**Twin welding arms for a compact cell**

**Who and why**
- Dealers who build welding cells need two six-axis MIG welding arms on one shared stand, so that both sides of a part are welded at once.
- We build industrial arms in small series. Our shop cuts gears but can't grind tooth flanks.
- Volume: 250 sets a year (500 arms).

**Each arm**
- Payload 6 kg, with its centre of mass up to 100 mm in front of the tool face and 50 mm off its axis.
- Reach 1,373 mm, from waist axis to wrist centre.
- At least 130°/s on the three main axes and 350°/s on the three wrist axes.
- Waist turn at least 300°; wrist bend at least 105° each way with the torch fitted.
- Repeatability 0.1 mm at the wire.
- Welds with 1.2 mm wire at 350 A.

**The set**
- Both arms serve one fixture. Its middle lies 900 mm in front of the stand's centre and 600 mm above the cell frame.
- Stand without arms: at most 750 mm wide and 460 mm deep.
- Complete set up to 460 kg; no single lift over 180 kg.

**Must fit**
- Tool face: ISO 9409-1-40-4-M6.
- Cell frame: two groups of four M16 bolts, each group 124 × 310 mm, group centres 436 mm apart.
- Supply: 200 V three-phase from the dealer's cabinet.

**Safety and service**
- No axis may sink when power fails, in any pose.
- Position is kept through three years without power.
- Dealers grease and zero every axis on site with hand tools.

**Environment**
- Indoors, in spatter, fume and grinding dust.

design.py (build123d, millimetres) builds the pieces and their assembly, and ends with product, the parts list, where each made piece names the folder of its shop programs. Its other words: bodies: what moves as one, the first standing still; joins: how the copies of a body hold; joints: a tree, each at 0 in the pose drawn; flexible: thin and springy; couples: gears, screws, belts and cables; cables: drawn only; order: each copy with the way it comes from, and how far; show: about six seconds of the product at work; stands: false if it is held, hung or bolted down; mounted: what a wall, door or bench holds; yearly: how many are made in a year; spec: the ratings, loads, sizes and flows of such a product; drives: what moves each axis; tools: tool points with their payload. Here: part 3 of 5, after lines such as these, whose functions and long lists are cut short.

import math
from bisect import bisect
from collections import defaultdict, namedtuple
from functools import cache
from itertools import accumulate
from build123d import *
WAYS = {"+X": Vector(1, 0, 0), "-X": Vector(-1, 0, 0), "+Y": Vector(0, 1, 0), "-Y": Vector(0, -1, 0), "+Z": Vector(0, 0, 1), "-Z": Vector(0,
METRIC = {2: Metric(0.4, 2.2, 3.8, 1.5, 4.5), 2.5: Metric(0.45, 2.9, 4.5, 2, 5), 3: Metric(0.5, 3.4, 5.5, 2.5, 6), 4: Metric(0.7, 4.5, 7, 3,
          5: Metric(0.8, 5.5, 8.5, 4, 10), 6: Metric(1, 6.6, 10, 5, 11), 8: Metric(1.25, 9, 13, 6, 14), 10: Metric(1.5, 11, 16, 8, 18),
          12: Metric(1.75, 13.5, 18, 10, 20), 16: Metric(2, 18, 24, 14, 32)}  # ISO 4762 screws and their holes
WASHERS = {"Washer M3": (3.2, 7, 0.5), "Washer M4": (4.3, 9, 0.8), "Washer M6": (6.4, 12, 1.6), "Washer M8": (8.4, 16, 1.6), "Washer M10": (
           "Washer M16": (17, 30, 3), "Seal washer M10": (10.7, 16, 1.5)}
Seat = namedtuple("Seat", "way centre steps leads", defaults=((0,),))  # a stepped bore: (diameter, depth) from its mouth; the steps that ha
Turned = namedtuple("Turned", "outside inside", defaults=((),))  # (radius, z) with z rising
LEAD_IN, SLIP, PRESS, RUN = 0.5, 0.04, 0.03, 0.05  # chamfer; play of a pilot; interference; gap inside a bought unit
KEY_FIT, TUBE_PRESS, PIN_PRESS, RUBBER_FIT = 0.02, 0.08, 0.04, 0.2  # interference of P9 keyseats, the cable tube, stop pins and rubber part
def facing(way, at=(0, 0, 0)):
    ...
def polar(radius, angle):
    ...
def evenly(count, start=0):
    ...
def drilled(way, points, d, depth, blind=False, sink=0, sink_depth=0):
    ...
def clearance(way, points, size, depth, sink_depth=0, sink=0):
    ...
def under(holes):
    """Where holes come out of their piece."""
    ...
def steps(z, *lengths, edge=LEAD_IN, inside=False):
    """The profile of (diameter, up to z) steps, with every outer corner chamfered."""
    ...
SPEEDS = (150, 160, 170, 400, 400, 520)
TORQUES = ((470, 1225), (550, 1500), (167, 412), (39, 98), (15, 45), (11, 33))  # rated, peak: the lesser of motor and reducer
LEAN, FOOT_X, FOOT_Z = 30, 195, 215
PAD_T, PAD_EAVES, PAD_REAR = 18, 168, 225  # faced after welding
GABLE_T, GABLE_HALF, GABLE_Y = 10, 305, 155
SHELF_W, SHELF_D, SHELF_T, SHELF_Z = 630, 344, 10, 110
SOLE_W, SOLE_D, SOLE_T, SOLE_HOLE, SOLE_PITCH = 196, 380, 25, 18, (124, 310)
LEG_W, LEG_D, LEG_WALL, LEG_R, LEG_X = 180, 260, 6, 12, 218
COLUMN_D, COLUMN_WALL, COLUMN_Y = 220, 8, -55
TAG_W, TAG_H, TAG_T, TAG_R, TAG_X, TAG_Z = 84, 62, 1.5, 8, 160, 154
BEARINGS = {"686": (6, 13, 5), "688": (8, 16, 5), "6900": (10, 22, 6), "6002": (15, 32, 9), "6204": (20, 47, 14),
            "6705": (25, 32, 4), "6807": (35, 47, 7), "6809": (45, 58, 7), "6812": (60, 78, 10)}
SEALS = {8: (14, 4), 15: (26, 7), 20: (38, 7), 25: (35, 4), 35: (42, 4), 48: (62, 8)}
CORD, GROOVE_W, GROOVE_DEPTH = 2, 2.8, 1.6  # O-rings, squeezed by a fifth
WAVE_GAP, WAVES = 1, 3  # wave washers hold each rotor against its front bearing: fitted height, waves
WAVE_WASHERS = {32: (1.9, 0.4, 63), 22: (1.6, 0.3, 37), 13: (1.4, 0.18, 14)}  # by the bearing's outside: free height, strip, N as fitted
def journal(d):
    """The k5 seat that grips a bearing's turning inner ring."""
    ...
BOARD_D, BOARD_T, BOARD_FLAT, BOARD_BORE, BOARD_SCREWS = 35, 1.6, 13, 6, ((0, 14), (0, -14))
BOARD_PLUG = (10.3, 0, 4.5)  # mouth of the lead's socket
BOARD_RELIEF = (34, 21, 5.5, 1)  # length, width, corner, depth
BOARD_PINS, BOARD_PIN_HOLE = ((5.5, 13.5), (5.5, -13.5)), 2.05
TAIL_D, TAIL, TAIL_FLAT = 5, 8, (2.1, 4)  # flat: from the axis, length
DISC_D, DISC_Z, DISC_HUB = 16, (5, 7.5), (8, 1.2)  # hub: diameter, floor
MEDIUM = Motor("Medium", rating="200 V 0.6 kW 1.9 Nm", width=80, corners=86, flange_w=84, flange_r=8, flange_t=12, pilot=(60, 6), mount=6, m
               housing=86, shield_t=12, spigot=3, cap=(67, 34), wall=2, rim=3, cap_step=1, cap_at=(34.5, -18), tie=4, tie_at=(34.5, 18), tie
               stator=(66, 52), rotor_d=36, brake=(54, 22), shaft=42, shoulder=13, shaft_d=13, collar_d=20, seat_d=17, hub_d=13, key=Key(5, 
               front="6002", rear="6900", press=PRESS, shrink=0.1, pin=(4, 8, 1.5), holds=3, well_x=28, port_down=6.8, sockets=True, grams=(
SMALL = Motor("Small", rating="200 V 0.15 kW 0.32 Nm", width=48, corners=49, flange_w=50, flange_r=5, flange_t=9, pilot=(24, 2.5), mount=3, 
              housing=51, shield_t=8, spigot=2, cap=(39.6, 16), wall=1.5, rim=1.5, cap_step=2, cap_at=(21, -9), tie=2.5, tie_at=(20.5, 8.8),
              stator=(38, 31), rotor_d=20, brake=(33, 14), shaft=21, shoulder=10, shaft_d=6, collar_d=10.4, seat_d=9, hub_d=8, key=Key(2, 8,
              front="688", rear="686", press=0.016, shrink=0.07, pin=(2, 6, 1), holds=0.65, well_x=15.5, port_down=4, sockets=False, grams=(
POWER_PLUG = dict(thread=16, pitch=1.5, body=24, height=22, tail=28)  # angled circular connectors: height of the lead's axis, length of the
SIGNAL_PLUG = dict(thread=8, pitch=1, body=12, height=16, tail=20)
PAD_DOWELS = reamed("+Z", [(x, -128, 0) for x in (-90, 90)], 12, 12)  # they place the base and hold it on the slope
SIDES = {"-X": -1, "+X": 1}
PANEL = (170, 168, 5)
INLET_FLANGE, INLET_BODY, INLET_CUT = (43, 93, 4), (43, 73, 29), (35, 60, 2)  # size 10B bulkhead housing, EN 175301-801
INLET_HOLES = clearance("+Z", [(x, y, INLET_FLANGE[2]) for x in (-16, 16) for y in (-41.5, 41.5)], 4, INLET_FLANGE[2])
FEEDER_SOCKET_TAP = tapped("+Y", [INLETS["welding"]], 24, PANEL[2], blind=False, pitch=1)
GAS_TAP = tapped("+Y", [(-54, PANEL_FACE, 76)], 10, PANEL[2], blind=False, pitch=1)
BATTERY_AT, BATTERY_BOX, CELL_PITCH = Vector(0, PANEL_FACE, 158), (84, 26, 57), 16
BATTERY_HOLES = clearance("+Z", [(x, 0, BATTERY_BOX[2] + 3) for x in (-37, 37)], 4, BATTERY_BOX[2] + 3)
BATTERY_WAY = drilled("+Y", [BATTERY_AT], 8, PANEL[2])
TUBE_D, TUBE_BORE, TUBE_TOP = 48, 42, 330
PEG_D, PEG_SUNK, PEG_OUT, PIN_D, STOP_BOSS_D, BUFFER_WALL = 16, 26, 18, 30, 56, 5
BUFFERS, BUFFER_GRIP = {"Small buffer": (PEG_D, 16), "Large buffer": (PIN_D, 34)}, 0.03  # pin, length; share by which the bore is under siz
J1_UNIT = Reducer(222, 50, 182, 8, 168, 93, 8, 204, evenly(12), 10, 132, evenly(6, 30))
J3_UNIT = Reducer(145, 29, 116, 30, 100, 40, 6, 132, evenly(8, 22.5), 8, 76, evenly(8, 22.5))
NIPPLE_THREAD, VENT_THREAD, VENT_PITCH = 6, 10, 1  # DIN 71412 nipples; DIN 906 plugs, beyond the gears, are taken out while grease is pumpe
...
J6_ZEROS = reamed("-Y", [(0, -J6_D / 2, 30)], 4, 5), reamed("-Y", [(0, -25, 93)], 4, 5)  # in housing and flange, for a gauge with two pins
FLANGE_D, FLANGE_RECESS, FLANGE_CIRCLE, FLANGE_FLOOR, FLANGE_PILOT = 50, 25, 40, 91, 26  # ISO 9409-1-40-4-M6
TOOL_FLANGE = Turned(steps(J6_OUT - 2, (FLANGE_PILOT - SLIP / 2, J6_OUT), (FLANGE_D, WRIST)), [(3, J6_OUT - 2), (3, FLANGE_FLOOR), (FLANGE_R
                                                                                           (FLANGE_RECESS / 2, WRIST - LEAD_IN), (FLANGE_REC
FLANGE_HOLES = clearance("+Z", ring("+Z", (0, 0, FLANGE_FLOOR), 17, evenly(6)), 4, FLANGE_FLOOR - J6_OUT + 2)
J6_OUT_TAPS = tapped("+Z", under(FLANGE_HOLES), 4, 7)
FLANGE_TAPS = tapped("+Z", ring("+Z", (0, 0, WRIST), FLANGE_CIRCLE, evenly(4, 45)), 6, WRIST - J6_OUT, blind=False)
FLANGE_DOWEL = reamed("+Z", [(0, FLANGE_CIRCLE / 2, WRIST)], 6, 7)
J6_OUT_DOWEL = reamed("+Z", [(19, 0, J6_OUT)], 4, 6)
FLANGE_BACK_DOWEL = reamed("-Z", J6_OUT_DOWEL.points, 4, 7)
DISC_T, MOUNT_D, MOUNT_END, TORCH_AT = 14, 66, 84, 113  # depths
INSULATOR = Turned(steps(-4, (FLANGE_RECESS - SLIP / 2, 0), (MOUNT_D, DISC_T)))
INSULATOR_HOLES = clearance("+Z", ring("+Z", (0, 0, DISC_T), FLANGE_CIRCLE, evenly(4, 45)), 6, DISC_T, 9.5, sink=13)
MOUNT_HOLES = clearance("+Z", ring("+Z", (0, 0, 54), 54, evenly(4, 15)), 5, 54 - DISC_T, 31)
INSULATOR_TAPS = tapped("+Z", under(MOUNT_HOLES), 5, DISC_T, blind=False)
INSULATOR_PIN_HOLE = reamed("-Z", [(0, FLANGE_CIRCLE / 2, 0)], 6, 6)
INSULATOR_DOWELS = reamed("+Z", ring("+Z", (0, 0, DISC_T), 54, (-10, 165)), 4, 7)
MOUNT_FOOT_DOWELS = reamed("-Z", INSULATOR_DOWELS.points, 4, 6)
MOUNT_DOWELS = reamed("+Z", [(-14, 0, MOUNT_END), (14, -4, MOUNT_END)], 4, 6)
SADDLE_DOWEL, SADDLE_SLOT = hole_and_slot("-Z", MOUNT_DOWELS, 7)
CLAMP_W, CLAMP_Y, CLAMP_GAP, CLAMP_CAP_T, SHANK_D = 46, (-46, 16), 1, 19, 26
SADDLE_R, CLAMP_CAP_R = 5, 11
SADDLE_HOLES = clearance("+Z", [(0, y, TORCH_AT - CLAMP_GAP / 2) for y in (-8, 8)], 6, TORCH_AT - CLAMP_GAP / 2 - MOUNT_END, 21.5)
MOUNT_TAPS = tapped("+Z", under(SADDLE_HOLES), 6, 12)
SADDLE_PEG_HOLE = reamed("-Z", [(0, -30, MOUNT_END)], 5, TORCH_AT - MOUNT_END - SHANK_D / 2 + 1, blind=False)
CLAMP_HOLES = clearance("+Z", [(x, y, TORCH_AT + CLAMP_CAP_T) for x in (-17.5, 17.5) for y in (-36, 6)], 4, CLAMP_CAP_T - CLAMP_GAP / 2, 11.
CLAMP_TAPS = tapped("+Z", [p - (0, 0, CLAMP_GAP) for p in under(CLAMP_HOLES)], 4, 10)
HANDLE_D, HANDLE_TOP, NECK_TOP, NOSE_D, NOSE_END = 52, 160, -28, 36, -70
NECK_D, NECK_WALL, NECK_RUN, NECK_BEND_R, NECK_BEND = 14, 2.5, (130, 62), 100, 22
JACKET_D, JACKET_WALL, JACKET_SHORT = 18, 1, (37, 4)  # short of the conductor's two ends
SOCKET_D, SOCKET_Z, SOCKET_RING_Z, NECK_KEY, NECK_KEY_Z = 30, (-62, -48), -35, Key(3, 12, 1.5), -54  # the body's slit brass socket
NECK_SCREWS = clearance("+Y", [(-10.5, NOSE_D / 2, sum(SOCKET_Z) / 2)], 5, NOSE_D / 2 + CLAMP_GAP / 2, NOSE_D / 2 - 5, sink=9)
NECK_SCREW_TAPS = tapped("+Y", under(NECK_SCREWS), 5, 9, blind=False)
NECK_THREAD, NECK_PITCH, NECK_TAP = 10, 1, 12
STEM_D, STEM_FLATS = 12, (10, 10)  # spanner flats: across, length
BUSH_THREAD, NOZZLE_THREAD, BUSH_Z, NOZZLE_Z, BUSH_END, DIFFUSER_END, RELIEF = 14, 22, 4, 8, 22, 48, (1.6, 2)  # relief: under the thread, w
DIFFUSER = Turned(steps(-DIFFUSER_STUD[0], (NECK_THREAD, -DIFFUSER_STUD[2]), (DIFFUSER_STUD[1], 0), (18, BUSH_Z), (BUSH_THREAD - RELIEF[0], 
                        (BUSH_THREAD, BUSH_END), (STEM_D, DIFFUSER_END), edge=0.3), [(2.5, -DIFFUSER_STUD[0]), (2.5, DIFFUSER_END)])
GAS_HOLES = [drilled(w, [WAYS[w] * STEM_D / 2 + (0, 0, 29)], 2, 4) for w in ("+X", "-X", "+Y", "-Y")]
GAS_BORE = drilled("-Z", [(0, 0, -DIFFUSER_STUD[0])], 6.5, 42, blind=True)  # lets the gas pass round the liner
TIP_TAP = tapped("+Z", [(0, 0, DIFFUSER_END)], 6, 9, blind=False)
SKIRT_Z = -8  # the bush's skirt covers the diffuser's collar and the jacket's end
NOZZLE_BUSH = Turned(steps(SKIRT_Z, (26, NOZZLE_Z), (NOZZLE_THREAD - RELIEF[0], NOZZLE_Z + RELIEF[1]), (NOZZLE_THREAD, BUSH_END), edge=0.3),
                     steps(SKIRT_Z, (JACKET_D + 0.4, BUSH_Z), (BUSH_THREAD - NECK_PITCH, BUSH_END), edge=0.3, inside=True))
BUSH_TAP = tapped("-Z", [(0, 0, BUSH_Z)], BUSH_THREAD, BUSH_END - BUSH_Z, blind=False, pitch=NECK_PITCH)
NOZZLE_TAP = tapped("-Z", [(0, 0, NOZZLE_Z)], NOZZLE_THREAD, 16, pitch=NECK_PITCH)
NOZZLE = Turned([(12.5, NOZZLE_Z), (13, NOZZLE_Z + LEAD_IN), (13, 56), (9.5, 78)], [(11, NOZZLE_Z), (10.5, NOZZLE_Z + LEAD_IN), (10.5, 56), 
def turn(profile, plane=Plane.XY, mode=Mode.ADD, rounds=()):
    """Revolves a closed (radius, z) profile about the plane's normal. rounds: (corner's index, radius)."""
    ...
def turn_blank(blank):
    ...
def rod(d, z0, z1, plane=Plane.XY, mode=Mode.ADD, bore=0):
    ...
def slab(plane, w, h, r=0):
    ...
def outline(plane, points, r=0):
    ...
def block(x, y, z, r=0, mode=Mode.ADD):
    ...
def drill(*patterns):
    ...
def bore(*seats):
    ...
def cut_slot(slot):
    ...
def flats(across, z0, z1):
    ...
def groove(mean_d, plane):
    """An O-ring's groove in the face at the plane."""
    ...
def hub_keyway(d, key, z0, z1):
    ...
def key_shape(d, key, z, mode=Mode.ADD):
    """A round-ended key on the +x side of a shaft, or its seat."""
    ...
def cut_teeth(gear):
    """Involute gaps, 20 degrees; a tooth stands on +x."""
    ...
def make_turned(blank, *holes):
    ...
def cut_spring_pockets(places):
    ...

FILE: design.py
def make_j5_pinion_shaft():
    with BuildPart() as shaft:
        turn_blank(LAY_SHAFT)
        key_shape(WHEEL_BORE, WHEEL_KEY, WHEEL_KEY_Z, Mode.SUBTRACT)
        cut_teeth(J5_PINION)
    return shaft.part


def make_j5_output_wheel():
    with BuildPart() as wheel:
        turn_blank(J5_OUTPUT_BLANK)
        cut_spring_pockets(OUTPUT_POCKETS)
        drill(J5_OUTPUT_HOLES, J5_OUTPUT_DOWEL, winding_hole(J5_OUTPUT))
        cut_teeth(J5_OUTPUT)
    return wheel.part


def make_wrist_trunnion():
    with BuildPart() as trunnion:
        turn_blank(TRUNNION)
        bore(GRIP_SEAT)
        drill(TRUNNION_HOLES)
    return trunnion.part

def wrist_body():
    with BuildPart() as body:
        turn([(0, WRIST_BACK), (WRIST_D / 2, WRIST_BACK + 2), (WRIST_D / 2, 17), (J6_D / 2, 24), (J6_D / 2, WRIST_FRONT), (0, WRIST_FRONT)],
             Plane.XY.rotated((0, 0, 90)), rounds=[(1, 14), (2, 4), (3, 4)])
        rod(WRIST_BOSS_D, -WRIST_HALF, WRIST_HALF, Plane.YZ)
    return body.part


def wrist_room(mode, top=WRIST_FRONT):
    turn([(0, WRIST_BACK + 7), (WRIST_BORE / 2, WRIST_BACK + 7), (WRIST_BORE / 2, top), (0, top)], mode=mode, rounds=[(1, 9)])
    reach, width, back = LEAD_CHANNEL
    block((0, reach), (-width / 2, width / 2), (back, min(top, WRIST_FRONT + 6)), 2, mode)


def make_wrist_housing():
    with BuildPart() as wrist:
        add(wrist_body())
        wrist_room(Mode.SUBTRACT)
        extrude(slab(facing("-Z", (0, 0, WRIST_FRONT)), *WRIST_RECESS[:3]), WRIST_RECESS[3], mode=Mode.SUBTRACT)
        bore(*WRIST_SEATS.values())
        drill(WRIST_TAPS, *WRIST_SIDE_TAPS.values(), WRIST_DOWEL, WRIST_WAY, WRIST_ZERO, J6_ZEROS[0])
    return wrist.part


def make_j6_motor_adapter():
    return make_turned(ADAPTER, ADAPTER_HOLES, ADAPTER_TAPS)


def make_tool_flange():
    return make_turned(TOOL_FLANGE, FLANGE_HOLES, FLANGE_TAPS, FLANGE_DOWEL, FLANGE_BACK_DOWEL, J6_ZEROS[1])


# ======== Torch
def make_insulating_disc():
    return make_turned(INSULATOR, INSULATOR_HOLES, INSULATOR_TAPS, INSULATOR_PIN_HOLE, INSULATOR_DOWELS)


def clamp_half(z0, z1, corner, outer):
    """The section of one half of the torch clamp; outer picks the corners that are rounded."""
    with BuildSketch(facing("-Y", (0, CLAMP_Y[1], 0))) as half:
        with Locations((0, (z0 + z1) / 2)):
            Rectangle(CLAMP_W, z1 - z0)
        fillet(half.vertices().group_by(Axis.Y)[outer], corner)
        with Locations((0, TORCH_AT)):
            Circle(SHANK_D / 2, mode=Mode.SUBTRACT)
    return half.sketch


def make_torch_saddle():
    with BuildPart() as saddle:
        extrude(clamp_half(MOUNT_END, TORCH_AT - CLAMP_GAP / 2, SADDLE_R, 0), CLAMP_Y[1] - CLAMP_Y[0])
        drill(SADDLE_HOLES, CLAMP_TAPS, SADDLE_DOWEL, SADDLE_PEG_HOLE)
        cut_slot(SADDLE_SLOT)
    return saddle.part


def make_torch_clamp_cap():
    with BuildPart() as cap:
        extrude(clamp_half(TORCH_AT + CLAMP_GAP / 2, TORCH_AT + CLAMP_CAP_T, CLAMP_CAP_R, -1), CLAMP_Y[1] - CLAMP_Y[0])
        drill(CLAMP_HOLES)
    return cap.part


NECK_END = Pos(NECK_BEND_R, 0, -NECK_RUN[0]) * Rot(0, -NECK_BEND, 0) * Pos(-NECK_BEND_R, 0, -NECK_RUN[1]) * Rot(180, 0, 0)


def neck_tube(d, bore_d, short=(0, 0)):
    """One layer of the neck. short: what it lacks of the conductor's length at each end."""
    bent, end = ((NECK_END * Pos(0, 0, -back)).position for back in (NECK_RUN[1], short[1]))
    with BuildPart() as tube:
        with BuildLine():
            Line((0, 0, -short[0]), (0, 0, -NECK_RUN[0]))
            TangentArc((0, 0, -NECK_RUN[0]), bent, tangent=(0, 0, -1))
            Line(bent, end)
        with BuildSketch(Plane.XY.offset(-short[0])):
            Circle(d / 2)
            Circle(bore_d / 2, mode=Mode.SUBTRACT)
        sweep()
    return tube.part


def make_torch_neck():
    with BuildPart() as neck:
        add(neck_tube(NECK_D, NECK_D - 2 * NECK_WALL))
        chamfer(neck.faces().sort_by(Axis.Z)[-1].outer_wire().edges(), LEAD_IN)
        key_shape(NECK_D, NECK_KEY, NECK_KEY_Z - NECK_TOP, Mode.SUBTRACT)
        rod(NECK_THREAD, -NECK_TAP, 0, Plane(NECK_END), Mode.SUBTRACT)
    return neck.part


def make_neck_jacket():
    return neck_tube(JACKET_D, JACKET_D - 2 * JACKET_WALL, JACKET_SHORT)


def make_gas_diffuser():
    with BuildPart() as diffuser:
        turn_blank(DIFFUSER)
        flats(STEM_FLATS[0], DIFFUSER_END - STEM_FLATS[1], DIFFUSER_END)
        drill(GAS_BORE, TIP_TAP, *GAS_HOLES)
    return diffuser.part


def make_gas_nozzle():
    return make_turned(NOZZLE, NOZZLE_TAP)


# ======== Servo motors
def octagon(m):
    a, b = m.width / 2, m.corners / math.sqrt(2) - m.width / 2
    return [(a, -b), (a, b), (b, a), (-b, a), (-a, b), (-a, -b), (-b, -a), (b, -a)]


def make_motor_flange(m):
    with BuildPart() as flange:
        extrude(slab(Plane.XY, m.flange_w, m.flange_w, m.flange_r), m.flange_t)
        turn_blank(Turned(steps(-m.pilot[1], (m.pilot[0] - SLIP, 1))))
        turn_blank(Turned(steps(m.flange_t - 1, (m.stator[0] - SLIP, m.room[0]))))
        bore(m.front_seat, m.seal_seat)
        groove(m.groove_d, facing("-Z"))
        if not m.sockets:
            drill(m.earth_tap)
        drill(m.mount_holes, m.tie_taps)
    return flange.part


def make_motor_housing(m):
    with BuildPart() as housing:
        extrude(outline(Plane.XY.offset(m.flange_t), octagon(m)), m.housing)
        turn([(0, m.flange_t), *steps(m.flange_t, (m.stator[0], m.shield_z), inside=True), (0, m.shield_z)], mode=Mode.SUBTRACT)
        drill(clearance("+Z", under(m.tie_holes), m.tie, m.housing), m.power_port, m.pin_hole)
    return housing.part


def make_motor_shield(m):
    with BuildPart() as shield:
        extrude(outline(Plane.XY.offset(m.shield_z), octagon(m)), m.shield_t)
        turn_blank(Turned(steps(m.room[1], (m.stator[0] - SLIP, m.shield_z + 1))))
        bore(m.rear_seat)
        extrude(slab(facing("-Z", (0, 0, m.back)), *BOARD_RELIEF[:3]), BOARD_RELIEF[3], mode=Mode.SUBTRACT)
        if m.sockets:
            groove(m.cap_groove_d, Plane.XY.offset(m.back))
        drill(m.tie_holes, m.cap_taps, m.brake_holes, m.board_taps, m.board_dowels, m.tail_hole, m.lead_well, m.signal_port)
    return shield.part


def make_motor_shaft(m):
    with BuildPart() as shaft:
        turn_blank(m.spindle)
        key_shape(m.shaft_d, m.key, m.key_z, Mode.SUBTRACT)
        for height, z0, z1 in (m.flat, m.tail_flat):  # they drive the brake's hub and the code disc
            block((height, m.hub_d), (-m.hub_d, m.hub_d), (z0, z1), mode=Mode.SUBTRACT)
        drill(m.tail_tap)
    return shaft.part


def cap_dome(m, inset, mode=Mode.ADD):
    """The drafted, shouldered dome of an encoder cap, or with inset its room."""
    radius, top, shoulder = m.cap[0] / 2 - inset, m.back + m.cap[1] - inset, m.cap[1] / 3 - 0.6 * inset
    side = radius - (top - shoulder - m.back) * math.tan(math.radians(2))
    turn([(0, m.back), (radius, m.back), (side, top - shoulder), (side - shoulder, top), (0, top)], mode=mode, rounds=[(2, 4 - inset), (3, 4 - inset)])


def make_encoder_cap(m):
    with BuildPart() as cap:
        extrude(outline(Plane.XY.offset(m.back), octagon(m), 2), m.rim)
        cap_dome(m, 0)
        fillet(cap.faces().filter_by(Plane.XY).sort_by(Axis.Z)[1].inner_wires()[0].edges(), m.wall / 2)  # where the dome stands on the rim
        cap_dome(m, m.wall, Mode.SUBTRACT)
        drill(m.cap_holes)
    return cap.part


def make_encoder_board():
    with BuildPart() as board:
        with BuildSketch():
            Circle(BOARD_D / 2)
            split(bisect_by=Plane.YZ.offset(BOARD_FLAT), keep=Keep.BOTTOM)
            Circle(BOARD_BORE / 2, mode=Mode.SUBTRACT)
            with Locations(*BOARD_SCREWS):
                Circle(METRIC[2].clear / 2, mode=Mode.SUBTRACT)
            with Locations(*BOARD_PINS):
                Circle(BOARD_PIN_HOLE / 2, mode=Mode.SUBTRACT)
        extrude(amount=BOARD_T)
    return board.part


# ======== Bought parts
def make_stator(m):
    z0, z1, outer, inner = m.room[0], m.room[0] + m.stator[1], (m.stator[0] + m.shrink) / 2, m.rotor_d / 2 + 0.5
    half, depth = (m.pin[0] + SLIP) / 2, m.pin[2] + 0.2
    with BuildPart() as stator:  # the stack, with a potted winding head at each end and a keyway along its back
        turn([(inner + 3, z0), (outer, z0), (outer, z1 - 4), (outer - 2, z1 - 4), (outer - 2, z1), (inner + 2, z1), (inner, z1 - 4), (inner, z0 + 4)])
        block((m.stator[0] / 2 - depth, m.width), (-half, half), (z0, z1), mode=Mode.SUBTRACT)
    return stator.part


def make_rotor(m):
    with BuildPart() as rotor:
        rod(m.rotor_d, *m.rotor_z, bore=m.seat_d + SLIP)
        with Locations((0, 0, sum(m.rotor_z) / 2)), PolarLocations(m.rotor_d / 2, 8):
            Box(m.rotor_d / 10, m.rotor_d / 20, m.stator[1], mode=Mode.SUBTRACT)  # gaps between the magnets
    return rotor.part


def make_brake(m):
    with BuildPart() as brake:
        rod(m.brake[0], m.brake_z, m.room[1], bore=m.hub_d + 8)
        rod(m.brake[0] - 4, m.brake_z + 2, m.brake_z + 5, mode=Mode.SUBTRACT)
        drill(m.brake_taps)
    return brake.part


def make_brake_disc(m):
    with BuildPart() as disc:
        rod(m.brake[0] - 6, m.brake_z + 2.1, m.brake_z + 4.9)
        rod(m.hub_d + 6, m.brake_z, m.brake_z + 9)
        with BuildSketch(Plane.XY.offset(m.brake_z)):
            Circle((m.hub_d + SLIP) / 2)
            split(bisect_by=Plane.YZ.offset(m.flat[0] + SLIP / 2), keep=Keep.BOTTOM)
        extrude(amount=9, mode=Mode.SUBTRACT)
    return disc.part


def make_code_disc():
    with BuildPart() as disc:
        rod(DISC_D, *DISC_Z)
        rod(DISC_HUB[0], DISC_Z[0], TAIL + DISC_HUB[1], bore=METRIC[2].clear)
        with BuildSketch():
            Circle((TAIL_D + SLIP / 2) / 2)
            split(bisect_by=Plane.YZ.offset(TAIL_FLAT[0] + SLIP / 4), keep=Keep.BOTTOM)
        extrude(amount=TAIL, mode=Mode.SUBTRACT)
    return disc.part


def make_key(key):
    with BuildPart() as piece:
        key_shape(2 * key.sunk, key, 0)
    return piece.part


def make_socket(thread, pitch, body, height, tail):
    with BuildPart() as socket:
        rod(thread, -6, 0)
        with BuildSketch():
            RegularPolygon(body / 2, 6)
        extrude(amount=3)
        rod(body - 5, 3, 9)
        block((0, body / 2 - 1.5), (-0.8, 0.8), (3, 9))  # key
    return socket.part


def make_plug(thread, pitch, body, height, tail):
    with BuildPart() as plug:
        turn([(0, 3), (body / 2 + 1, 3), (body / 2 + 1, 10), (body / 2, 10), (body / 2, height + body / 2), (0, height + body / 2)], rounds=[(4, body / 10)])
        rod(body * 2 / 3, 0, tail, facing("+Y", (0, 0, height)))
        add(make_socket(thread, pitch, body, height, tail), mode=Mode.SUBTRACT)
        rod(body - 4.5, 5, 7, bore=body - 5 - PRESS)  # sealing band
        block((0, body / 2 - 1.5), (-0.8, 0.8), (3, 9), mode=Mode.SUBTRACT)
    return plug.part


def make_screw(size, length):
    m = METRIC[size]
    with BuildPart() as screw:
        turn([(0, -length), (size * 0.4, -length), (size / 2, size / 10 - length), (size / 2, 0), (m.head / 2, 0), (m.head / 2, size * 0.9), (m.head / 2 - size / 10, size), (0, size)])
        with BuildSketch(Plane.XY.offset(size)):
            RegularPolygon(m.key / 2, 6, major_radius=False)
        extrude(amount=-0.55 * size, mode=Mode.SUBTRACT)
    return screw.part


def make_ring(bore_d, outside, width):
    with BuildPart() as piece:
        rod(outside, 0, width, bore=bore_d)
    return piece.part


def ball_track(name, play=0):
    d, outside, width = BEARINGS[name]
    r, ridge = 0.34 * d + 0.16 * outside + play, 0.3
    return [(r, 0), (r, width / 3 - play), (r + ridge, width / 3 - play), (r + ridge, 2 * width / 3 + play), (r, 2 * width / 3 + play), (r, width)]


def make_bearing_inner(name):
    d, _, width = BEARINGS[name]
    return make_turned(Turned(ball_track(name), steps(0, (d, width), edge=0.3, inside=True)))


def make_bearing_outer(name):
    _, outside, width = BEARINGS[name]
    return make_turned(Turned(steps(0, (outside, width), edge=0.3), ball_track(name, RUN / 2)))


def make_ring_retainer():
    bore_d, outside, thickness = RETAINER
    with BuildPart() as retainer:
        rod(outside, 0, thickness, bore=bore_d)
        block((0, outside), (-2, 2), (0, thickness), mode=Mode.SUBTRACT)
    return retainer.part


def make_lip_seal(d):
    outside, width = SEALS[d]
    with BuildPart() as seal:
        rod(outside + RUBBER_FIT, 0, width, bore=d)
        rod(outside - 2, width / 2, width, mode=Mode.SUBTRACT, bore=d + 2)
    return seal.part


def make_o_ring(d):
    with BuildPart() as o_ring:
        Torus((d + CORD) / 2, CORD / 2)
    return o_ring.part


def make_dowel(d, length):
    return make_turned(Turned(steps(0, (d, length), edge=d / 10)))


def race(d, z, play=0, mode=Mode.ADD):
    """The bearing by which two parts of a reducer hold each other."""
    rod(d + 8 + 2 * play, z - play, z + 6 + play, mode=mode)


def make_reducer_case(u):
    with BuildPart() as case:
        turn_blank(Turned(steps(-u.spigot, (u.spigot_d - SLIP, 0), (u.d, u.flange), edge=0.8)))
        rod(u.carrier_d + 2 * RUN, -u.spigot + J3_COVER * (u is J3_UNIT), u.flange, mode=Mode.SUBTRACT)
        race(u.carrier_d, 10, RUN, Mode.SUBTRACT)
        groove(u.spigot_d + 2 * CORD, facing("-Z"))
        drill(J1_CASE_TAPS if u is J1_UNIT else case_holes(u))
        if u is J3_UNIT:
            bore(Seat("-Z", (0, 0, -u.spigot), ((MEDIUM.pilot[0], J3_COVER),)))
            drill(J3_MOTOR_TAPS, J3_GREASE)
    return case.part


def make_reducer_carrier(u, input_d):
    face = u.flange + PROUD
    with BuildPart() as carrier:
        turn_blank(Turned(steps(-u.spigot + (J3_COVER + 1) * (u is J3_UNIT), (u.carrier_d, face), (u.pilot_d - SLIP, face + PILOT))))
        race(u.carrier_d, 10)
        rod(DOWEL - SLIP / 2, 0, 6, facing("+Z", (u.out_circle / 2, 0, face)))
        rod(input_d + 2 * RUN, -u.spigot, 24 + RUN, mode=Mode.SUBTRACT)
        race(input_d, 16, RUN, Mode.SUBTRACT)
        if u is J1_UNIT:
            rod(TUBE_D + 8, 0, face, mode=Mode.SUBTRACT)
            rod(u.pilot_d - 9, face, face + PILOT, mode=Mode.SUBTRACT)
            groove(J1_FOOT_RING, Plane.XY.offset(face))
            drill(J1_CARRIER_HOLES)
        else:
            drill(carrier_taps(u), carrier_vent(u))
    return carrier.part


def make_j1_reducer_input():
    with BuildPart() as sleeve:
        rod(SLEEVE_D + 8, DECK_Z - GEAR_Z, 24)
        race(SLEEVE_D + 8, 16)
        rod(SLEEVE_D + PRESS, DECK_Z - CEILING, 0)
        rod(journal(SLEEVE_D), DECK_Z - CEILING - 10, DECK_Z - CEILING)
        key_shape(SLEEVE_D, SLEEVE_KEY, DECK_Z - GEAR_Z - 9)
        rod(TUBE_D + 2, DECK_Z - CEILING - 10, 24, mode=Mode.SUBTRACT)
    return sleeve.part


def make_reducer_input(m, start, shaft_end):
    with BuildPart() as sleeve:
        rod(m.shaft_d + 13, start, 24)
        race(m.shaft_d + 13, 16)
        bore(Seat("-Z", (0, 0, start), ((m.shaft_d + PRESS + SLIP / 2, shaft_end + 1 - start),)))
        hub_keyway(m.shaft_d, m.key, start, shaft_end)
    return sleeve.part


def make_j4_reducer_case():
    with BuildPart() as case:
        turn_blank(Turned(steps(0, (J4_CASE_D - SLIP, 26))))
        race(J4_CASE_D - 4, 14)
        rod(J4_SHAFT_D + 6 + 2 * RUN, 0, 26, mode=Mode.SUBTRACT)
        race(J4_SHAFT_D + 6, 16, RUN, Mode.SUBTRACT)
        groove(J4_O_RING, facing("-Z"))
        drill(J4_CASE_TAPS)
    return case.part


def make_j4_reducer_output():
    with BuildPart() as output:
        turn_blank(Turned(steps(J4_RECESS + 2, (J4_RING_D, J4_LENGTH), (J4_SPIGOT_D - SLIP, J4_LENGTH + 3))))
        rod(4 - SLIP / 2, 0, 6, facing("+Z", (J4_RING_CIRCLE / 2, 0, J4_LENGTH)))
        rod(J4_CASE_D + RUN, 0, 27, mode=Mode.SUBTRACT)
        race(J4_CASE_D - 4, 14, RUN, Mode.SUBTRACT)
        bore(Seat("-Z", (0, 0, 27), ((PIPE_D + SLIP, J4_LENGTH - 27), (PIPE_BORE, J4_LENGTH - 24))))
        drill(J4_RING_HOLES, J4_RING_WAY)
    return output.part


def make_j4_reducer_input():
    shoulder = J4_FACE - SPINDLE_Y
    with BuildPart() as shaft:
        rod(J4_SHAFT_D + 6, shoulder, 26)
        race(J4_SHAFT_D + 6, 16)
        turn_blank(Turned(steps(shoulder - 20, (J4_SHAFT_D - SLIP / 2, shoulder + 1))))
        key_shape(J4_SHAFT_D, J4_KEY, shoulder - 10)
        rod(PIPE_D + 2, shoulder - 20, 26, mode=Mode.SUBTRACT)
    return shaft.part


def make_j6_reducer_case():
    with BuildPart() as case:
        turn_blank(Turned(steps(J6_FACE, (J6_D, J6_FLANGE), (J6_NOSE_D - 1, J6_OUT - 1))))
        rod(J6_OUT_D + 2 * RUN, J6_FACE + 3 - RUN, J6_OUT, mode=Mode.SUBTRACT)
        bore(Seat("-Z", (0, 0, J6_FACE), ((J6_PILOT_D, 3),)))
        race(J6_OUT_D, J6_FLANGE + 2, RUN, Mode.SUBTRACT)
        groove(J6_O_RING, facing("-Z", (0, 0, J6_FACE)))
        drill(J6_HOLES, *J6_GREASE)
    return case.part


def make_j6_reducer_output():
    with BuildPart() as output:
        rod(J6_OUT_D, J6_FACE + 3, J6_OUT)
        race(J6_OUT_D, J6_FLANGE + 2)
        rod(34 + 2 * RUN, J6_FACE + 3, J6_FLANGE - 1, mode=Mode.SUBTRACT)
        race(34, J6_FACE + 6, RUN, Mode.SUBTRACT)
        bore(Seat("+Z", (0, 0, J6_OUT), ((FLANGE_PILOT, 2),)))
        drill(J6_OUT_TAPS, J6_OUT_DOWEL)
    return output.part


def make_j6_reducer_input():
    with BuildPart() as generator:
        rod(16, J6_FACE + 3, J6_FLANGE - 2)
        race(34, J6_FACE + 6)
        bore(Seat("-Z", (0, 0, J6_FACE + 3), ((SMALL.shaft_d + PRESS + SLIP / 2, 12),)))
        hub_keyway(SMALL.shaft_d, SMALL.key, J6_FACE, J6_FLANGE)
    return generator.part


def make_cable_bush():
    with BuildPart() as bush:
        turn_blank(Turned(steps(GRIP_X[0], (GRIP_D + RUBBER_FIT, TRUNNION_END + 1), edge=0.3)))
        rod(GRIP_D - 2, GRIP_X[1], TRUNNION_END + 1, mode=Mode.SUBTRACT)  # its skirt lines the trunnion's mouth
        drill(*[drilled("+Z", [(*polar(GRIP_R, coil.angle), GRIP_X[1])], coil.d, GRIP_X[1] - GRIP_X[0]) for coil in COILS.values()])
    return bush.part


def make_lead_clip():
    bore_d, width, wall = LEAD_CLIP
    with BuildPart() as clip:
        rod(bore_d + 2 * wall, -width / 2, width / 2, facing("+X", (0, LEAD_CLIP_REACH, JUNCTION[2] / 2)), bore=bore_d)
        block((-width / 2, width / 2), (-width / 2, LEAD_CLIP_REACH), (0, wall), 2)
        drill(clearance("+Z", [(0, 0, wall)], LEAD_CLIP_TAP.d, wall))
    return clip.part


def make_wave_washer(outside):
    """Drawn at its free height."""
    free, strip, _ = WAVE_WASHERS[outside]
    level, swing = (WAVE_GAP - strip) / 2, (free - strip) / 2
    with BuildPart() as washer:
        with BuildLine() as rims:
            for r in (0.4 * outside, outside / 2 - 0.2):
                Spline([(*polar(r, a), level + swing * math.cos(math.radians(WAVES * a))) for a in evenly(8 * WAVES)], periodic=True)
        extrude(Face.make_surface_from_curves(*rims.edges()), strip, dir=WAYS["+Z"])
    return washer.part


def make_grommet(hole, lead, length, collar):
    with BuildPart() as grommet:
        rod(hole + RUBBER_FIT, -length, 0, bore=lead)
        rod(collar, 0, 1, bore=lead)
    return grommet.part


LEAD_EXIT = (0, 5, 2.2)


def make_lead_elbow():
    with BuildPart() as elbow:
        block((-3.2, 3.2), (-3.2, LEAD_EXIT[1]), (0, 2 * LEAD_EXIT[2]), 1.5)
        rod(SMALL.signal_port.d + RUBBER_FIT, -4, 0, bore=2)
        rod(3, -5, 0, facing("+Y", LEAD_EXIT), Mode.SUBTRACT)
        rod(2, 0, LEAD_EXIT[2], mode=Mode.SUBTRACT)
    return elbow.part


def make_clip(bore_d):
    y, z = CLIP_RINGS[bore_d]
    with BuildPart() as clip:
        rod(2 * z - 1, -7.5, 7.5, facing("+X", (0, y, z)), bore=bore_d)
        block((-7.5, 7.5), (-7.5, y), (0, CLIP_T), 3)
        drill(clearance("+Z", [(0, 0, CLIP_T)], 6, CLIP_T))
    return clip.part


def make_tie(held):
    """A cable tie about z, drawn tight round a section."""
    with BuildPart() as tie:
        with BuildSketch():
            offset(held, TIE_T)
            with Locations((held.bounding_box().max.X + 3, 0)):
                Rectangle(5, 7)  # head
            add(held, mode=Mode.SUBTRACT)
        extrude(amount=TIE_W / 2, both=True)
    return tie.part


def make_sleeve_tie():
    return make_tie(Circle(SLEEVE_BORE / 2))


def make_tongue_tie():
    half = [polar(SLEEVE_BORE / 2, 110), (-SLEEVE_BORE / 2 - GUIDE_T, TONGUE_W / 2)]
    with BuildSketch() as held:
        Circle(SLEEVE_BORE / 2)
        Polygon(*half, *((x, -y) for x, y in reversed(half)), align=None)
    return make_tie(held.sketch)


def make_lead_tie():
    with BuildSketch() as held:
        with Locations((0, (LEADS_T - GUIDE_T) / 2)):
            Rectangle(GUIDE_W, LEADS_T + GUIDE_T)
        fillet(held.vertices().group_by(Axis.Y)[-1], LEADS_T / 2)
    return make_tie(held.sketch)


def make_buffer(bore_d, length):
    return make_turned(Turned(steps(0, (bore_d + 2 * BUFFER_WALL, length), edge=1), steps(0, (bore_d * (1 - BUFFER_GRIP), length), inside=True)))


def make_nut():
    with BuildPart() as nut:
        with BuildSketch():
            RegularPolygon(4, 6, major_radius=False)
            Circle(2.5, mode=Mode.SUBTRACT)
        extrude(amount=4.7)
    return nut.part


SUPPLY_TOP = 45


def make_feed_through(bore_d):
    return make_turned(Turned(steps(-PAD_T, (20, 0), (32, 10), (24, SUPPLY_TOP)), steps(-PAD_T, (bore_d, SUPPLY_TOP), inside=True)))


def make_grease_nipple():
    with BuildPart() as nipple:
        turn([(0, -5), (3, -5), (3, 3), (2, 5), (2, 7), (3.2, 8.5), (2, 11), (0, 11)])
        with BuildSketch():
            RegularPolygon(4, 6, major_radius=False)
        extrude(amount=3)
    return nipple.part


def make_inlet(columns, rows, pin_d):
    with BuildPart() as inlet:
        extrude(slab(Plane.XY, *INLET_FLANGE[:2], 4), INLET_FLANGE[2])
        extrude(slab(Plane.XY, *INLET_BODY[:2], 4), INLET_BODY[2])
        extrude(slab(Plane.XY, INLET_CUT[0] - 1, INLET_CUT[1] - 3, 3), -10)
        extrude(slab(Plane.XY.offset(14), *INLET_CUT), INLET_BODY[2], mode=Mode.SUBTRACT)
        block((-3, 3), (INLET_CUT[1] / 2 - 3, INLET_CUT[1] / 2), (14, 27))  # key and earth blade
        with Locations((0, 0, 19)), GridLocations(28 / columns, 50 / rows, columns, rows):
            Cylinder(pin_d / 2, 10)
        for y in (-13.5, 13.5):  # pegs for the hood's levers
            for way in SIDES:
                rod(5, INLET_BODY[0] / 2, INLET_BODY[0] / 2 + 3, facing(way, (0, y, 20)))
        drill(INLET_HOLES)
    return inlet.part


def make_feeder_socket():
    with BuildPart() as socket:
        turn_blank(Turned(steps(-10, (FEEDER_SOCKET_TAP.d, 0), (36, 4), (30, 22))))
        rod(25, 8, 22, mode=Mode.SUBTRACT)
        block((10.5, 13), (-1.5, 1.5), (8, 21))  # key
        with Locations((0, 0, 12)), PolarLocations(7, 8):
            Cylinder(1, 10)
    return socket.part


def make_gas_inlet():
    return make_turned(Turned(steps(-8, (GAS_TAP.d, 0), (15, 6), (12, 18)), steps(-8, (6, 18), inside=True)))


CELL_X = [CELL_PITCH * (k - 1.5) for k in range(4)]


def make_battery_box():
    with BuildPart() as box:
        extrude(slab(Plane.XY, *BATTERY_BOX[:2], 5), BATTERY_BOX[2])
        rod(BATTERY_WAY.d - 0.6, -PANEL[2] - 1, 0, bore=4)  # leads the wires through the panel
        drill(drilled("+Z", [(x, 0, BATTERY_BOX[2]) for x in CELL_X], 14.7, 50.6), BATTERY_HOLES)
    return box.part


def make_battery_lid():
    with BuildPart() as lid:
        extrude(slab(Plane.XY.offset(BATTERY_BOX[2]), *BATTERY_BOX[:2], 5), 3)
        drill(BATTERY_HOLES)
    return lid.part


def make_cell():
    return make_turned(Turned(steps(0, (14.3, 49.1), (5.1, 50.3), edge=0.4)))


def plug_nose(coding, grip, mode):
    """What a wrist plug puts into its socket. The groove lies on one side for power and on the other for signals."""
    (_, end), width, height = JUNCTION_PLUG
    with BuildSketch(facing("+X", (JUNCTION[0][0], 0, JUNCTION[2] / 2))) as nose:
        Rectangle(width, height + 2 * grip)
        with Locations((coding * width / 2, 0)):
            Rectangle(1.6, 2, mode=Mode.SUBTRACT)
    extrude(nose.sketch, end - JUNCTION[0][0], mode=mode)


def make_wrist_socket(coding):
    span, width, height = JUNCTION
    with BuildPart() as socket:
        block(span, (-width / 2, width / 2), (0, height), 1)
        plug_nose(coding, 0, Mode.SUBTRACT)
        drill(clearance("+Z", [(0, 0, height)], 3, height, JUNCTION_SINK))
    return socket.part


def make_wrist_plug(coding):
    (tail, _), width, height = JUNCTION_PLUG
    with BuildPart() as plug:
        extrude(slab(facing("+X", (tail, 0, JUNCTION[2] / 2)), width, height, 1), JUNCTION[0][0] - tail)
        plug_nose(coding, PRESS, Mode.ADD)
    return plug.part

def make_collision_mount():
    with BuildPart() as mount:
        turn_blank(Turned(steps(DISC_T, (MOUNT_D, 54), (38, 57), (43, 61), (38, 64), (43, 68), (38, 72), (43, MOUNT_END), edge=1)))
        drill(MOUNT_HOLES, MOUNT_TAPS, MOUNT_FOOT_DOWELS, MOUNT_DOWELS)
    return mount.part


SOCKET_OUTLINE = [(SOCKET_D / 2, SOCKET_Z[0]), (SOCKET_D / 2, SOCKET_Z[1]), (10.5, SOCKET_Z[1]), (10.5, NECK_TOP + 4), (8, NECK_TOP + 4), (8, HANDLE_TOP)]


def make_torch_body():
    with BuildPart() as body:
        turn([(JACKET_D / 2 + 0.2, SOCKET_Z[0]), (JACKET_D / 2 + 0.2, NOSE_END), (12, NOSE_END), (NOSE_D / 2, NOSE_END + 6), (NOSE_D / 2, CLAMP_Y[0]),
              (SHANK_D / 2, CLAMP_Y[0]), (SHANK_D / 2, CLAMP_Y[1]), (HANDLE_D / 2 - 3, CLAMP_Y[1]), (HANDLE_D / 2, CLAMP_Y[1] + 10), (HANDLE_D / 2, 110),
              (HANDLE_D / 2 - 2, 114), (19, HANDLE_TOP), *reversed(SOCKET_OUTLINE)])
        rod(SADDLE_PEG_HOLE.d - SLIP / 2, SHANK_D / 2 - 1, SHANK_D / 2 + 5, facing("-X", (0, 0, SADDLE_PEG_HOLE.points[0].Y)))
        drill(NECK_SCREWS, NECK_SCREW_TAPS)
    return body.part


def make_torch_socket():
    """The body's brass core. Its slit end is drawn shut on the neck, and an O-ring above the slit keeps the gas in."""
    r, mouth = (NECK_D + SLIP / 2) / 2, SOCKET_Z[0]
    with BuildPart() as socket:
        turn([*SOCKET_OUTLINE, (4.5, HANDLE_TOP), (4.5, NECK_TOP), (r, NECK_TOP), (r, mouth + LEAD_IN), (r + LEAD_IN, mouth)])
        rod(NECK_D + 2 * GROOVE_DEPTH, SOCKET_RING_Z - GROOVE_W / 2, SOCKET_RING_Z + GROOVE_W / 2, mode=Mode.SUBTRACT)
        hub_keyway(NECK_D, NECK_KEY, mouth, SOCKET_Z[1] + 1)
        block((-SOCKET_D, 0), (-CLAMP_GAP / 2, CLAMP_GAP / 2), (mouth, SOCKET_RING_Z - 5), mode=Mode.SUBTRACT)
        drill(NECK_SCREWS, NECK_SCREW_TAPS)
    return socket.part


def make_neck_sleeve():
    return neck_tube(JACKET_D - 2 * JACKET_WALL, NECK_D, (NECK_TOP - SOCKET_Z[0] + LEAD_IN, LEAD_IN))


def make_nozzle_bush():
    with BuildPart() as bush:
        turn_blank(NOZZLE_BUSH)
        flats(24, SKIRT_Z, 0)
        drill(BUSH_TAP)
    return bush.part


def make_grease_plug(size=VENT_THREAD):
    with BuildPart() as screw:
        turn_blank(Turned(steps(-8, (size, 0))))
        with BuildSketch():
            RegularPolygon(size / 4, 6, major_radius=False)
        extrude(amount=-3, mode=Mode.SUBTRACT)
    return screw.part


def feeder_shaft(play, mode):
    """The gear motor's flatted shaft, or the bore for it in the feed head."""
    with BuildSketch(facing("+X", (BRACKET_X - 20, *FEEDER_AXIS))) as section:
        Circle(FEEDER_SHAFT / 2 + play)
        split(bisect_by=Plane.YZ.offset(FEEDER_SHAFT / 2 - 2 + play), keep=Keep.BOTTOM)
    extrude(section.sketch, 20 + 20 * play, mode=mode)


def make_feeder_drive():
    with BuildPart() as drive:
        extrude(outline(Plane.YZ.offset(FEEDER_X), FEEDER_CASE, 10), BRACKET_X - FEEDER_X)
        fillet(drive.faces().sort_by(Axis.X)[0].edges(), 5)
        rod(FEEDER_BORE, -20, 0, facing("+X", (BRACKET_X, *FEEDER_AXIS)), Mode.SUBTRACT)
        feeder_shaft(0, Mode.ADD)
        with Locations(facing("-X", (FEEDER_X, 140, 341))), GridLocations(1, 7, 1, 3):
            Box(80, 4, 4, mode=Mode.SUBTRACT)  # cooling slots
        with BuildSketch(Plane.YZ.offset(FEEDER_SEAM_X)):  # the lid's seam
            add(section := outline(Plane.XY, FEEDER_CASE, 10))
            offset(section, -1, mode=Mode.SUBTRACT)
        extrude(amount=1.5, mode=Mode.SUBTRACT)
        low, high = (Vector(FEEDER_LID_SCREWS[0], *FEEDER_CASE[k]) for k in (-1, -2))
        with Locations(*[Plane(low + (high - low) * share, z_dir=WAYS["+X"].cross(high - low)) for share in FEEDER_LID_SCREWS[1]]):
            add(make_screw(4, 8))
        drill(FEEDER_HOLES, SWITCH_PORT)
    return drive.part


FEED_ROLLS = [(WIRE_X - 10, WIRE_Y + y, sum(HEAD_Z) / 2 + z) for y in (-22, 22) for z in (-26, 26)]


def make_feed_head():
    with BuildPart() as head:
        turn([(0, -20), (FEEDER_BORE / 2 - RUN, -20), (FEEDER_BORE / 2 - RUN, 0), (56, 0), (56, 14), (36, 14), (36, 90), (0, 90)], facing("+X", (ARM_INNER, *FEEDER_AXIS)))
        feeder_shaft(RUN, Mode.SUBTRACT)
        block(HEAD_X, HEAD_Y, HEAD_Z, 10)
        block((WIRE_X - 10, HEAD_X[1] - 14), (HEAD_Y[0], HEAD_Y[1] - 8), (HEAD_Z[0] + 20, HEAD_Z[1] - 20), mode=Mode.SUBTRACT)
        block((GUARD_X - 5, GUARD_X + 5), (HEAD_Y[0], HEAD_Y[0] + 6), HEAD_Z)  # bar across the rolls' window
        for at in FEED_ROLLS:
            turn([(0, 0), (6, 0), (6, 30), (10, 30), (10, 35), (0, 35)], facing("+X", at))  # hub and retaining knob
        for _, _, z in FEED_ROLLS[:2]:  # pressure adjusters
            turn([(0, 0), (6, 0), (6, 14), (13, 14), (13, 42), (0, 42)], facing("+X", (HEAD_X[1], WIRE_Y, z)), rounds=[(4, 3)])
        drill(FEEDER_TAPS, GUARD_TAPS, PIN_TAP, VALVE_TAP, TERMINAL_TAP, drilled("+Z", PIN_TAP.points, 4, HEAD_Z[1] - HEAD_Z[0]))
    return head.part


def make_feed_roll():
    return make_turned(Turned([(21.5, 0), (21.5, 9.7), (21.2, 10), (21.5, 10.3), (21.5, 20), (14, 20), (14, 30)], [(6, 0), (6, 30)]))


def make_roll_guard():
    with BuildPart() as guard:
        extrude(slab(facing("-Y", (GUARD_X, HEAD_Y[0], sum(HEAD_Z) / 2)), *GUARD[:2], 4), GUARD[2])
        drill(GUARD_HOLES)
    return guard.part


def make_power_pin():
    return make_turned(Turned(steps(-11, (PIN_TAP.d, 0), (30, 12), (24, 56)), steps(-11, (5, 56), inside=True)))


def make_gas_valve():
    with BuildPart() as valve:
        rod(VALVE_TAP.d, -9, 0)
        rod(16, 0, 90)
        block((-16, 16), (-14, 14), (35, 70), 3)
        rod(30, 0, 52, facing("+X", (0, 0, 52)))
    return valve.part


def make_cable_lug():
    with BuildPart() as lug:
        block((-12, 12), (-24, 12), (0, LUG_T), 6)
        rod(20, 0, 40, facing("+Y", LUG_END))
        drill(clearance("+Z", [(0, 0, LUG_T)], 10, LUG_T))
    return lug.part


def make_contact_tip():
    with BuildPart() as contact_tip:
        turn_blank(Turned([(3, -7), (3, 0), (4, 0), (4, 20), (2.5, 28)], [(0.7, -7), (0.7, 28)]))
        flats(7, 2, 8)
    return contact_tip.part


# ======== Where each copy stands, what carries it, and when it goes in
# Screws are class 12.9 and go in with thread locker, which also seals those that reach a grease room; those that carry current go in dry.
# The J4 motor plate and both side covers are laid on flange sealant. Sealant, grease and the earth wires' lugs aren't drawn
PLACES, BODIES, SCREWS = defaultdict(list), defaultdict(list), set()
JOINS, JOINTS, COUPLES, DRIVES, TOOLS, CABLES, FLOWS, ORDER = [], [], [], [], [], [], [], []


class Frame(namedtuple("Frame", "body at")):
    """A place on a moving body."""

    def __mul__(self, shift):
        return Frame(self.body, self.at * shift)

    def on(self, body):
        return Frame(body, self.at)

    def face(self, way, at=(0, 0, 0), spin=0):
        return self * facing(way, at).location * Rot(0, 0, spin)

    def up(self, z):
        return self * Pos(0, 0, z)

    def point(self, p=(0, 0, 0)):
        return list((self.at * Pos(Vector(p))).position)

    def way(self, way):
        return list((Vector(self.point(WAYS.get(way, way))) - self.at.position).normalized())


class Bench:
    """The steps of one sub-assembly."""

    def __init__(self, name=None):
        self.name, self.steps = name, [] if name else ORDER

    def put(self, *copies, way="+Z", travel=60, join=None):
        """Puts (piece, frame) copies in one step, from that way of the first one's frame."""
        names = []
        for piece, frame in copies:
            PLACES[piece].append(frame.at)
            names.append(f"{piece}-{len(PLACES[piece])}")
            BODIES[frame.body].append(names[-1])
        self.steps.append({"put": names, "from": copies[0][1].way(way), "travel": travel} if self.steps else {"put": names})
        if join:
            JOINS.extend([name, *join] for name in names)
        return names if len(names) > 1 else names[0]

    def take(self, group, frame, way="+Z", travel=100):
        self.steps += [{"group": group.name, "steps": group.steps}, {"put": ["@" + group.name], "from": frame.way(way), "travel": travel}]

    def slide(self, piece, frame, host):
        """Slides a sleeve over the tube that it is then bent with."""
        name = self.put((piece, frame), join=(host, "press"))
        self.steps[-1] = {"put": [name], "along": host}
        return name

    def screws(self, frame, holes, size, length, room=2):
        SCREWS.add((size, length))
        return self.put(*[(f"Screw M{size}x{length}", frame.face(holes.way, p).up(-holes.sink_depth)) for p in holes.points], travel=length + abs(holes.sink_depth) + room)

    def bearing(self, name, frame, turning, shaft=None, way="+Z", travel=40):
        """Only the inner ring is pressed, on the shaft."""
        _, inner = self.put((f"Bearing {name} outer", frame), (f"Bearing {name} inner", frame.on(turning)), way=way, travel=travel)
        if shaft:
            JOINS.append([inner, shaft, "press"])
        return inner

    def o_ring(self, mean_d, frame, travel=90):
        """Into the groove in the face at the frame."""
        return self.put((f"O-ring {mean_d - CORD}x{CORD}", frame.up(-GROOVE_DEPTH / 2)), travel=travel)

    def key(self, key, d, frame, shaft):
        return self.put((f"Key {key.width}x{key.length}", frame * Pos(d / 2 - key.sunk, 0, 0)), way="+X", travel=15, join=(shaft, "press"))

    def fittings(self, piece, frame, holes, travel=20):
        return self.put(*[(piece, frame.face(holes.way, p).up(-holes.sink_depth)) for p in holes.points], travel=travel)

    def dowels(self, frame, holes, host, length=12):
        self.put(*[(f"Dowel {holes.d}x{length}", frame.face(holes.way, p).up(-holes.depth)) for p in holes.points], travel=length + 3, join=(host, "press"))

    def holder(self, frame, room=60):
        self.put(("Harness holder", frame), travel=room)  # the foam wrap and ties that fix the harness in it are left out
        self.screws(frame, HOLDER_HOLES, 5, 12, room - 58)

    def ties(self, piece, frames, host=None):
        self.put(*[(piece, frame) for frame in frames], join=host and (host, "tie"))
        self.steps[-1] = {"put": self.steps[-1]["put"], "in_place": "tied"}

    def washered(self, frame, holes, size, length, washer="Washer"):
        self.fittings(f"{washer} M{size}", frame, holes)
        self.screws(frame, holes._replace(sink_depth=holes.sink_depth - WASHERS[f"{washer} M{size}"][2]), size, length, 2 + 2 * bool(holes.sink_depth))

    def pressed(self, piece, frame, host, travel=50):
        return self.put((piece, frame), travel=travel, join=(host, "press"))


def spinning(name, frame):
    """A shaft that turns all round on the frame's body, about its z."""
    JOINTS.append({"name": name, "type": "hinge", "on": frame.body, "moves": name, "at": frame.point(), "axis": frame.way("+Z")})
    return frame.on(name)


def geared(pinion_frame, wheel_frame, pinion, wheel, between):
    hand = Vector(pinion_frame.way("+Z")).dot(Vector(wheel_frame.way("+Z")))
    COUPLES.append({"follows": pinion_frame.body, "drive": wheel_frame.body, "ratio": -round(hand) * wheel.teeth / pinion.teeth, "between": between})


def reduced(shaft, joint, ratio, between):
    COUPLES.append({"follows": shaft, "drive": joint, "ratio": ratio, "between": between, "unit": True})


def meshing(wheel_angle, wheel, pinion, line=0):
    """The angle at which a pinion, lying at the angle line from its wheel, is in mesh."""
    return line + 180 + 180 / pinion.teeth - (wheel_angle - line) * wheel.teeth / pinion.teeth


Servo = namedtuple("Servo", "bench size frame rotor pinion power signal earth")


def servo(m, side, axis, frame, spin=0, outlet=-90, pinion=None):
    """Builds one motor with brake and encoder on the bench, and lists it as the axis's drive. pinion: its piece and length."""
    joint, bench, wound, name = f"{side} J{axis}", Bench(f"{side} J{axis} motor"), Bench(f"{side} J{axis} wound housing"), m.name
    front_d, _, front_w = BEARINGS[m.front]
    spinning(f"{joint} rotor", frame.up(m.room[0] - front_w / 2))
    rotor = frame.on(f"{joint} rotor") * Rot(0, 0, spin)
    shaft = bench.put((f"{name} motor shaft", rotor))
    bench.bearing(m.front, frame.up(m.room[0] - front_w), rotor.body, shaft, "-Z", m.shaft + 25)
    flange = bench.put((f"{name} motor flange", frame), way="-Z", travel=m.shaft + 25)
    bench.pressed(f"Lip seal {front_d}", frame.face("-Z", m.seal_seat.centre).up(-m.seal_seat.steps[0][1]), flange, m.shaft + 5)  # lip toward the grease
    bench.key(m.key, m.shaft_d, rotor.up(m.key_z), shaft)
    if pinion:  # pressed home on the shoulder while the bare shaft stands on its collar, so no force passes a bearing
        pinion = bench.put((pinion[0], rotor.up(-m.shoulder - pinion[1])), way="-Z", join=(shaft, "press"))
    magnets = bench.put((f"{name} rotor", rotor), travel=m.back, join=(shaft, "glue"))
    housing = wound.put((f"{name} motor housing", frame))
    stator = wound.put((f"{name} stator", frame), way="-Z", travel=m.back, join=(housing, "press"))  # shrunk in, on retaining compound
    wound.dowels(frame, m.pin_hole, housing, m.pin[1])  # heat eases that fit, so the pin carries the torque and keeps the winding clocked
    bench.take(wound, frame, travel=m.back + 5)
    bench.put((f"{name} brake", frame), (f"{name} brake disc", rotor))
    bench.bearing(m.rear, frame.up(m.room[1]), rotor.body, shaft)
    bench.put((f"Wave washer {BEARINGS[m.rear][1]}", frame.up(m.room[1] + BEARINGS[m.rear][2])), travel=35)
    shield = bench.put((f"{name} motor shield", frame), travel=35)
    bench.put(("Ribbon grommet", frame.face("+Z", m.lead_well.points[0])), travel=15, join=(shield, "press"))
    bench.screws(frame, m.brake_holes, m.small, m.brake_screw)
    bench.screws(frame, m.tie_holes, m.tie, m.tie_length)
    bench.dowels(frame, m.board_dowels, shield, 6)
    bench.put(("Encoder board", frame.up(m.back)), travel=15)
    bench.screws(frame.up(BOARD_T), m.board_taps, 2, 6)
    bench.put(("Code disc", rotor.up(m.back)), travel=10)
    bench.screws(rotor.up(DISC_HUB[1]), m.tail_tap, 2, 6)
    if m.sockets:
        bench.o_ring(m.cap_groove_d, frame.up(m.back), 15)
    bench.put((f"{name} encoder cap", frame), travel=15)
    bench.screws(frame, m.cap_holes, m.small, m.cap_screw)
    ends = []
    for kind, port, plug in (("Power", m.power_port, POWER_PLUG), ("Signal", m.signal_port, SIGNAL_PLUG)):
        at = frame.face("+X", port.points[0], outlet)
        if m.sockets:
            socket = bench.put((f"{kind} socket", at), travel=12)
            bench.put((f"{kind} plug", at), travel=12, join=(socket, "press"))  # it comes with the harness, and its coupling ring locks it
            ends.append((at, (0, plug["tail"], plug["height"]), "-Y"))
        elif kind == "Power":
            bench.put(("Lead grommet", at), travel=12, join=(housing, "press"))
            ends.append((at, (0, 0, -4), "-Z"))
        else:
            bench.put(("Lead elbow", at), travel=12, join=(shield, "press"))
            ends.append((at, LEAD_EXIT, "-Y"))
    bench.o_ring(m.groove_d, frame.face("-Z"))
    if not m.sockets:
        bench.washered(frame, m.earth_tap, 3, 6)
    cable(0.8, "grey rubber", (frame, m.signal_port.points[0] - (6 * m.sockets, 0, 0), "-X"), (frame, (m.well_x, 0, m.back), "+Z"),  # five-core ribbon
          (frame, (m.well_x, 0, m.back + BOARD_PLUG[2]), "+Z"), (frame, ((m.well_x + BOARD_PLUG[0]) / 2, 0, m.back + BOARD_PLUG[2] + (m.well_x - BOARD_PLUG[0]) / 2), "-X"),
          (frame.up(m.back), BOARD_PLUG, "-Z"))
    rated, peak = TORQUES[axis - 1]
    DRIVES.append({"joint": joint, "by": [stator, magnets], "rated": rated, "peak": peak, "speed": SPEEDS[axis - 1], "brake": True})
    return Servo(bench, m, frame, rotor, pinion, *ends, (frame, m.earth_tap.points[0] + (2, 0, 2.5), "-Z"))


def mount(bench, motor, length):
    bench.take(motor.bench, motor.frame, travel=motor.size.back + 60)
    bench.screws(motor.frame, motor.size.mount_holes, motor.size.mount, length, motor.size.back + 40)


FLOOR = Frame("frame", Location())
FEET = {"left": FLOOR * Pos(-FOOT_X, 0, FOOT_Z) * Rot(0, -LEAN, 0), "right": FLOOR * Pos(FOOT_X, 0, FOOT_Z) * Rot(0, LEAN, 0)}
Links = namedtuple("Links", "base turret arm elbow forearm wrist tool")


def build_riser(main):
    """MAG fillet welds throughout."""
    shelf = main.put(("Riser shelf", FLOOR.up(SHELF_Z)))
    main.put(("Riser column", FLOOR * Pos(0, COLUMN_Y, 0)), way="-Z", join=(shelf, "weld"))
    for x in (-LEG_X, LEG_X):
        leg = main.put(("Riser leg", FLOOR * Pos(x, 0, SOLE_T)), way="-Z", join=(shelf, "weld"))
        main.put(("Riser sole", FLOOR * Pos(x, 0, 0)), way="-Z", join=(leg, "weld"))
    gables = main.put(*[("Riser gable", FLOOR.face("-Y", (0, y, 0))) for y in (-GABLE_Y, GABLE_Y + GABLE_T)], way="+Y", join=(shelf, "weld"))
    for piece, frame in zip(("Left riser pad", "Riser pad"), FEET.values()):
        pad = main.put((piece, frame))
        JOINS.extend([pad, gable, "weld"] for gable in gables)
        main.dowels(frame, PAD_DOWELS, pad, 24)
    main.put(*[("Station plate", FLOOR.face("-Y", (x, -GABLE_Y - GABLE_T, TAG_Z))) for x in (-TAG_X, TAG_X)], join=(gables[0], "glue"))
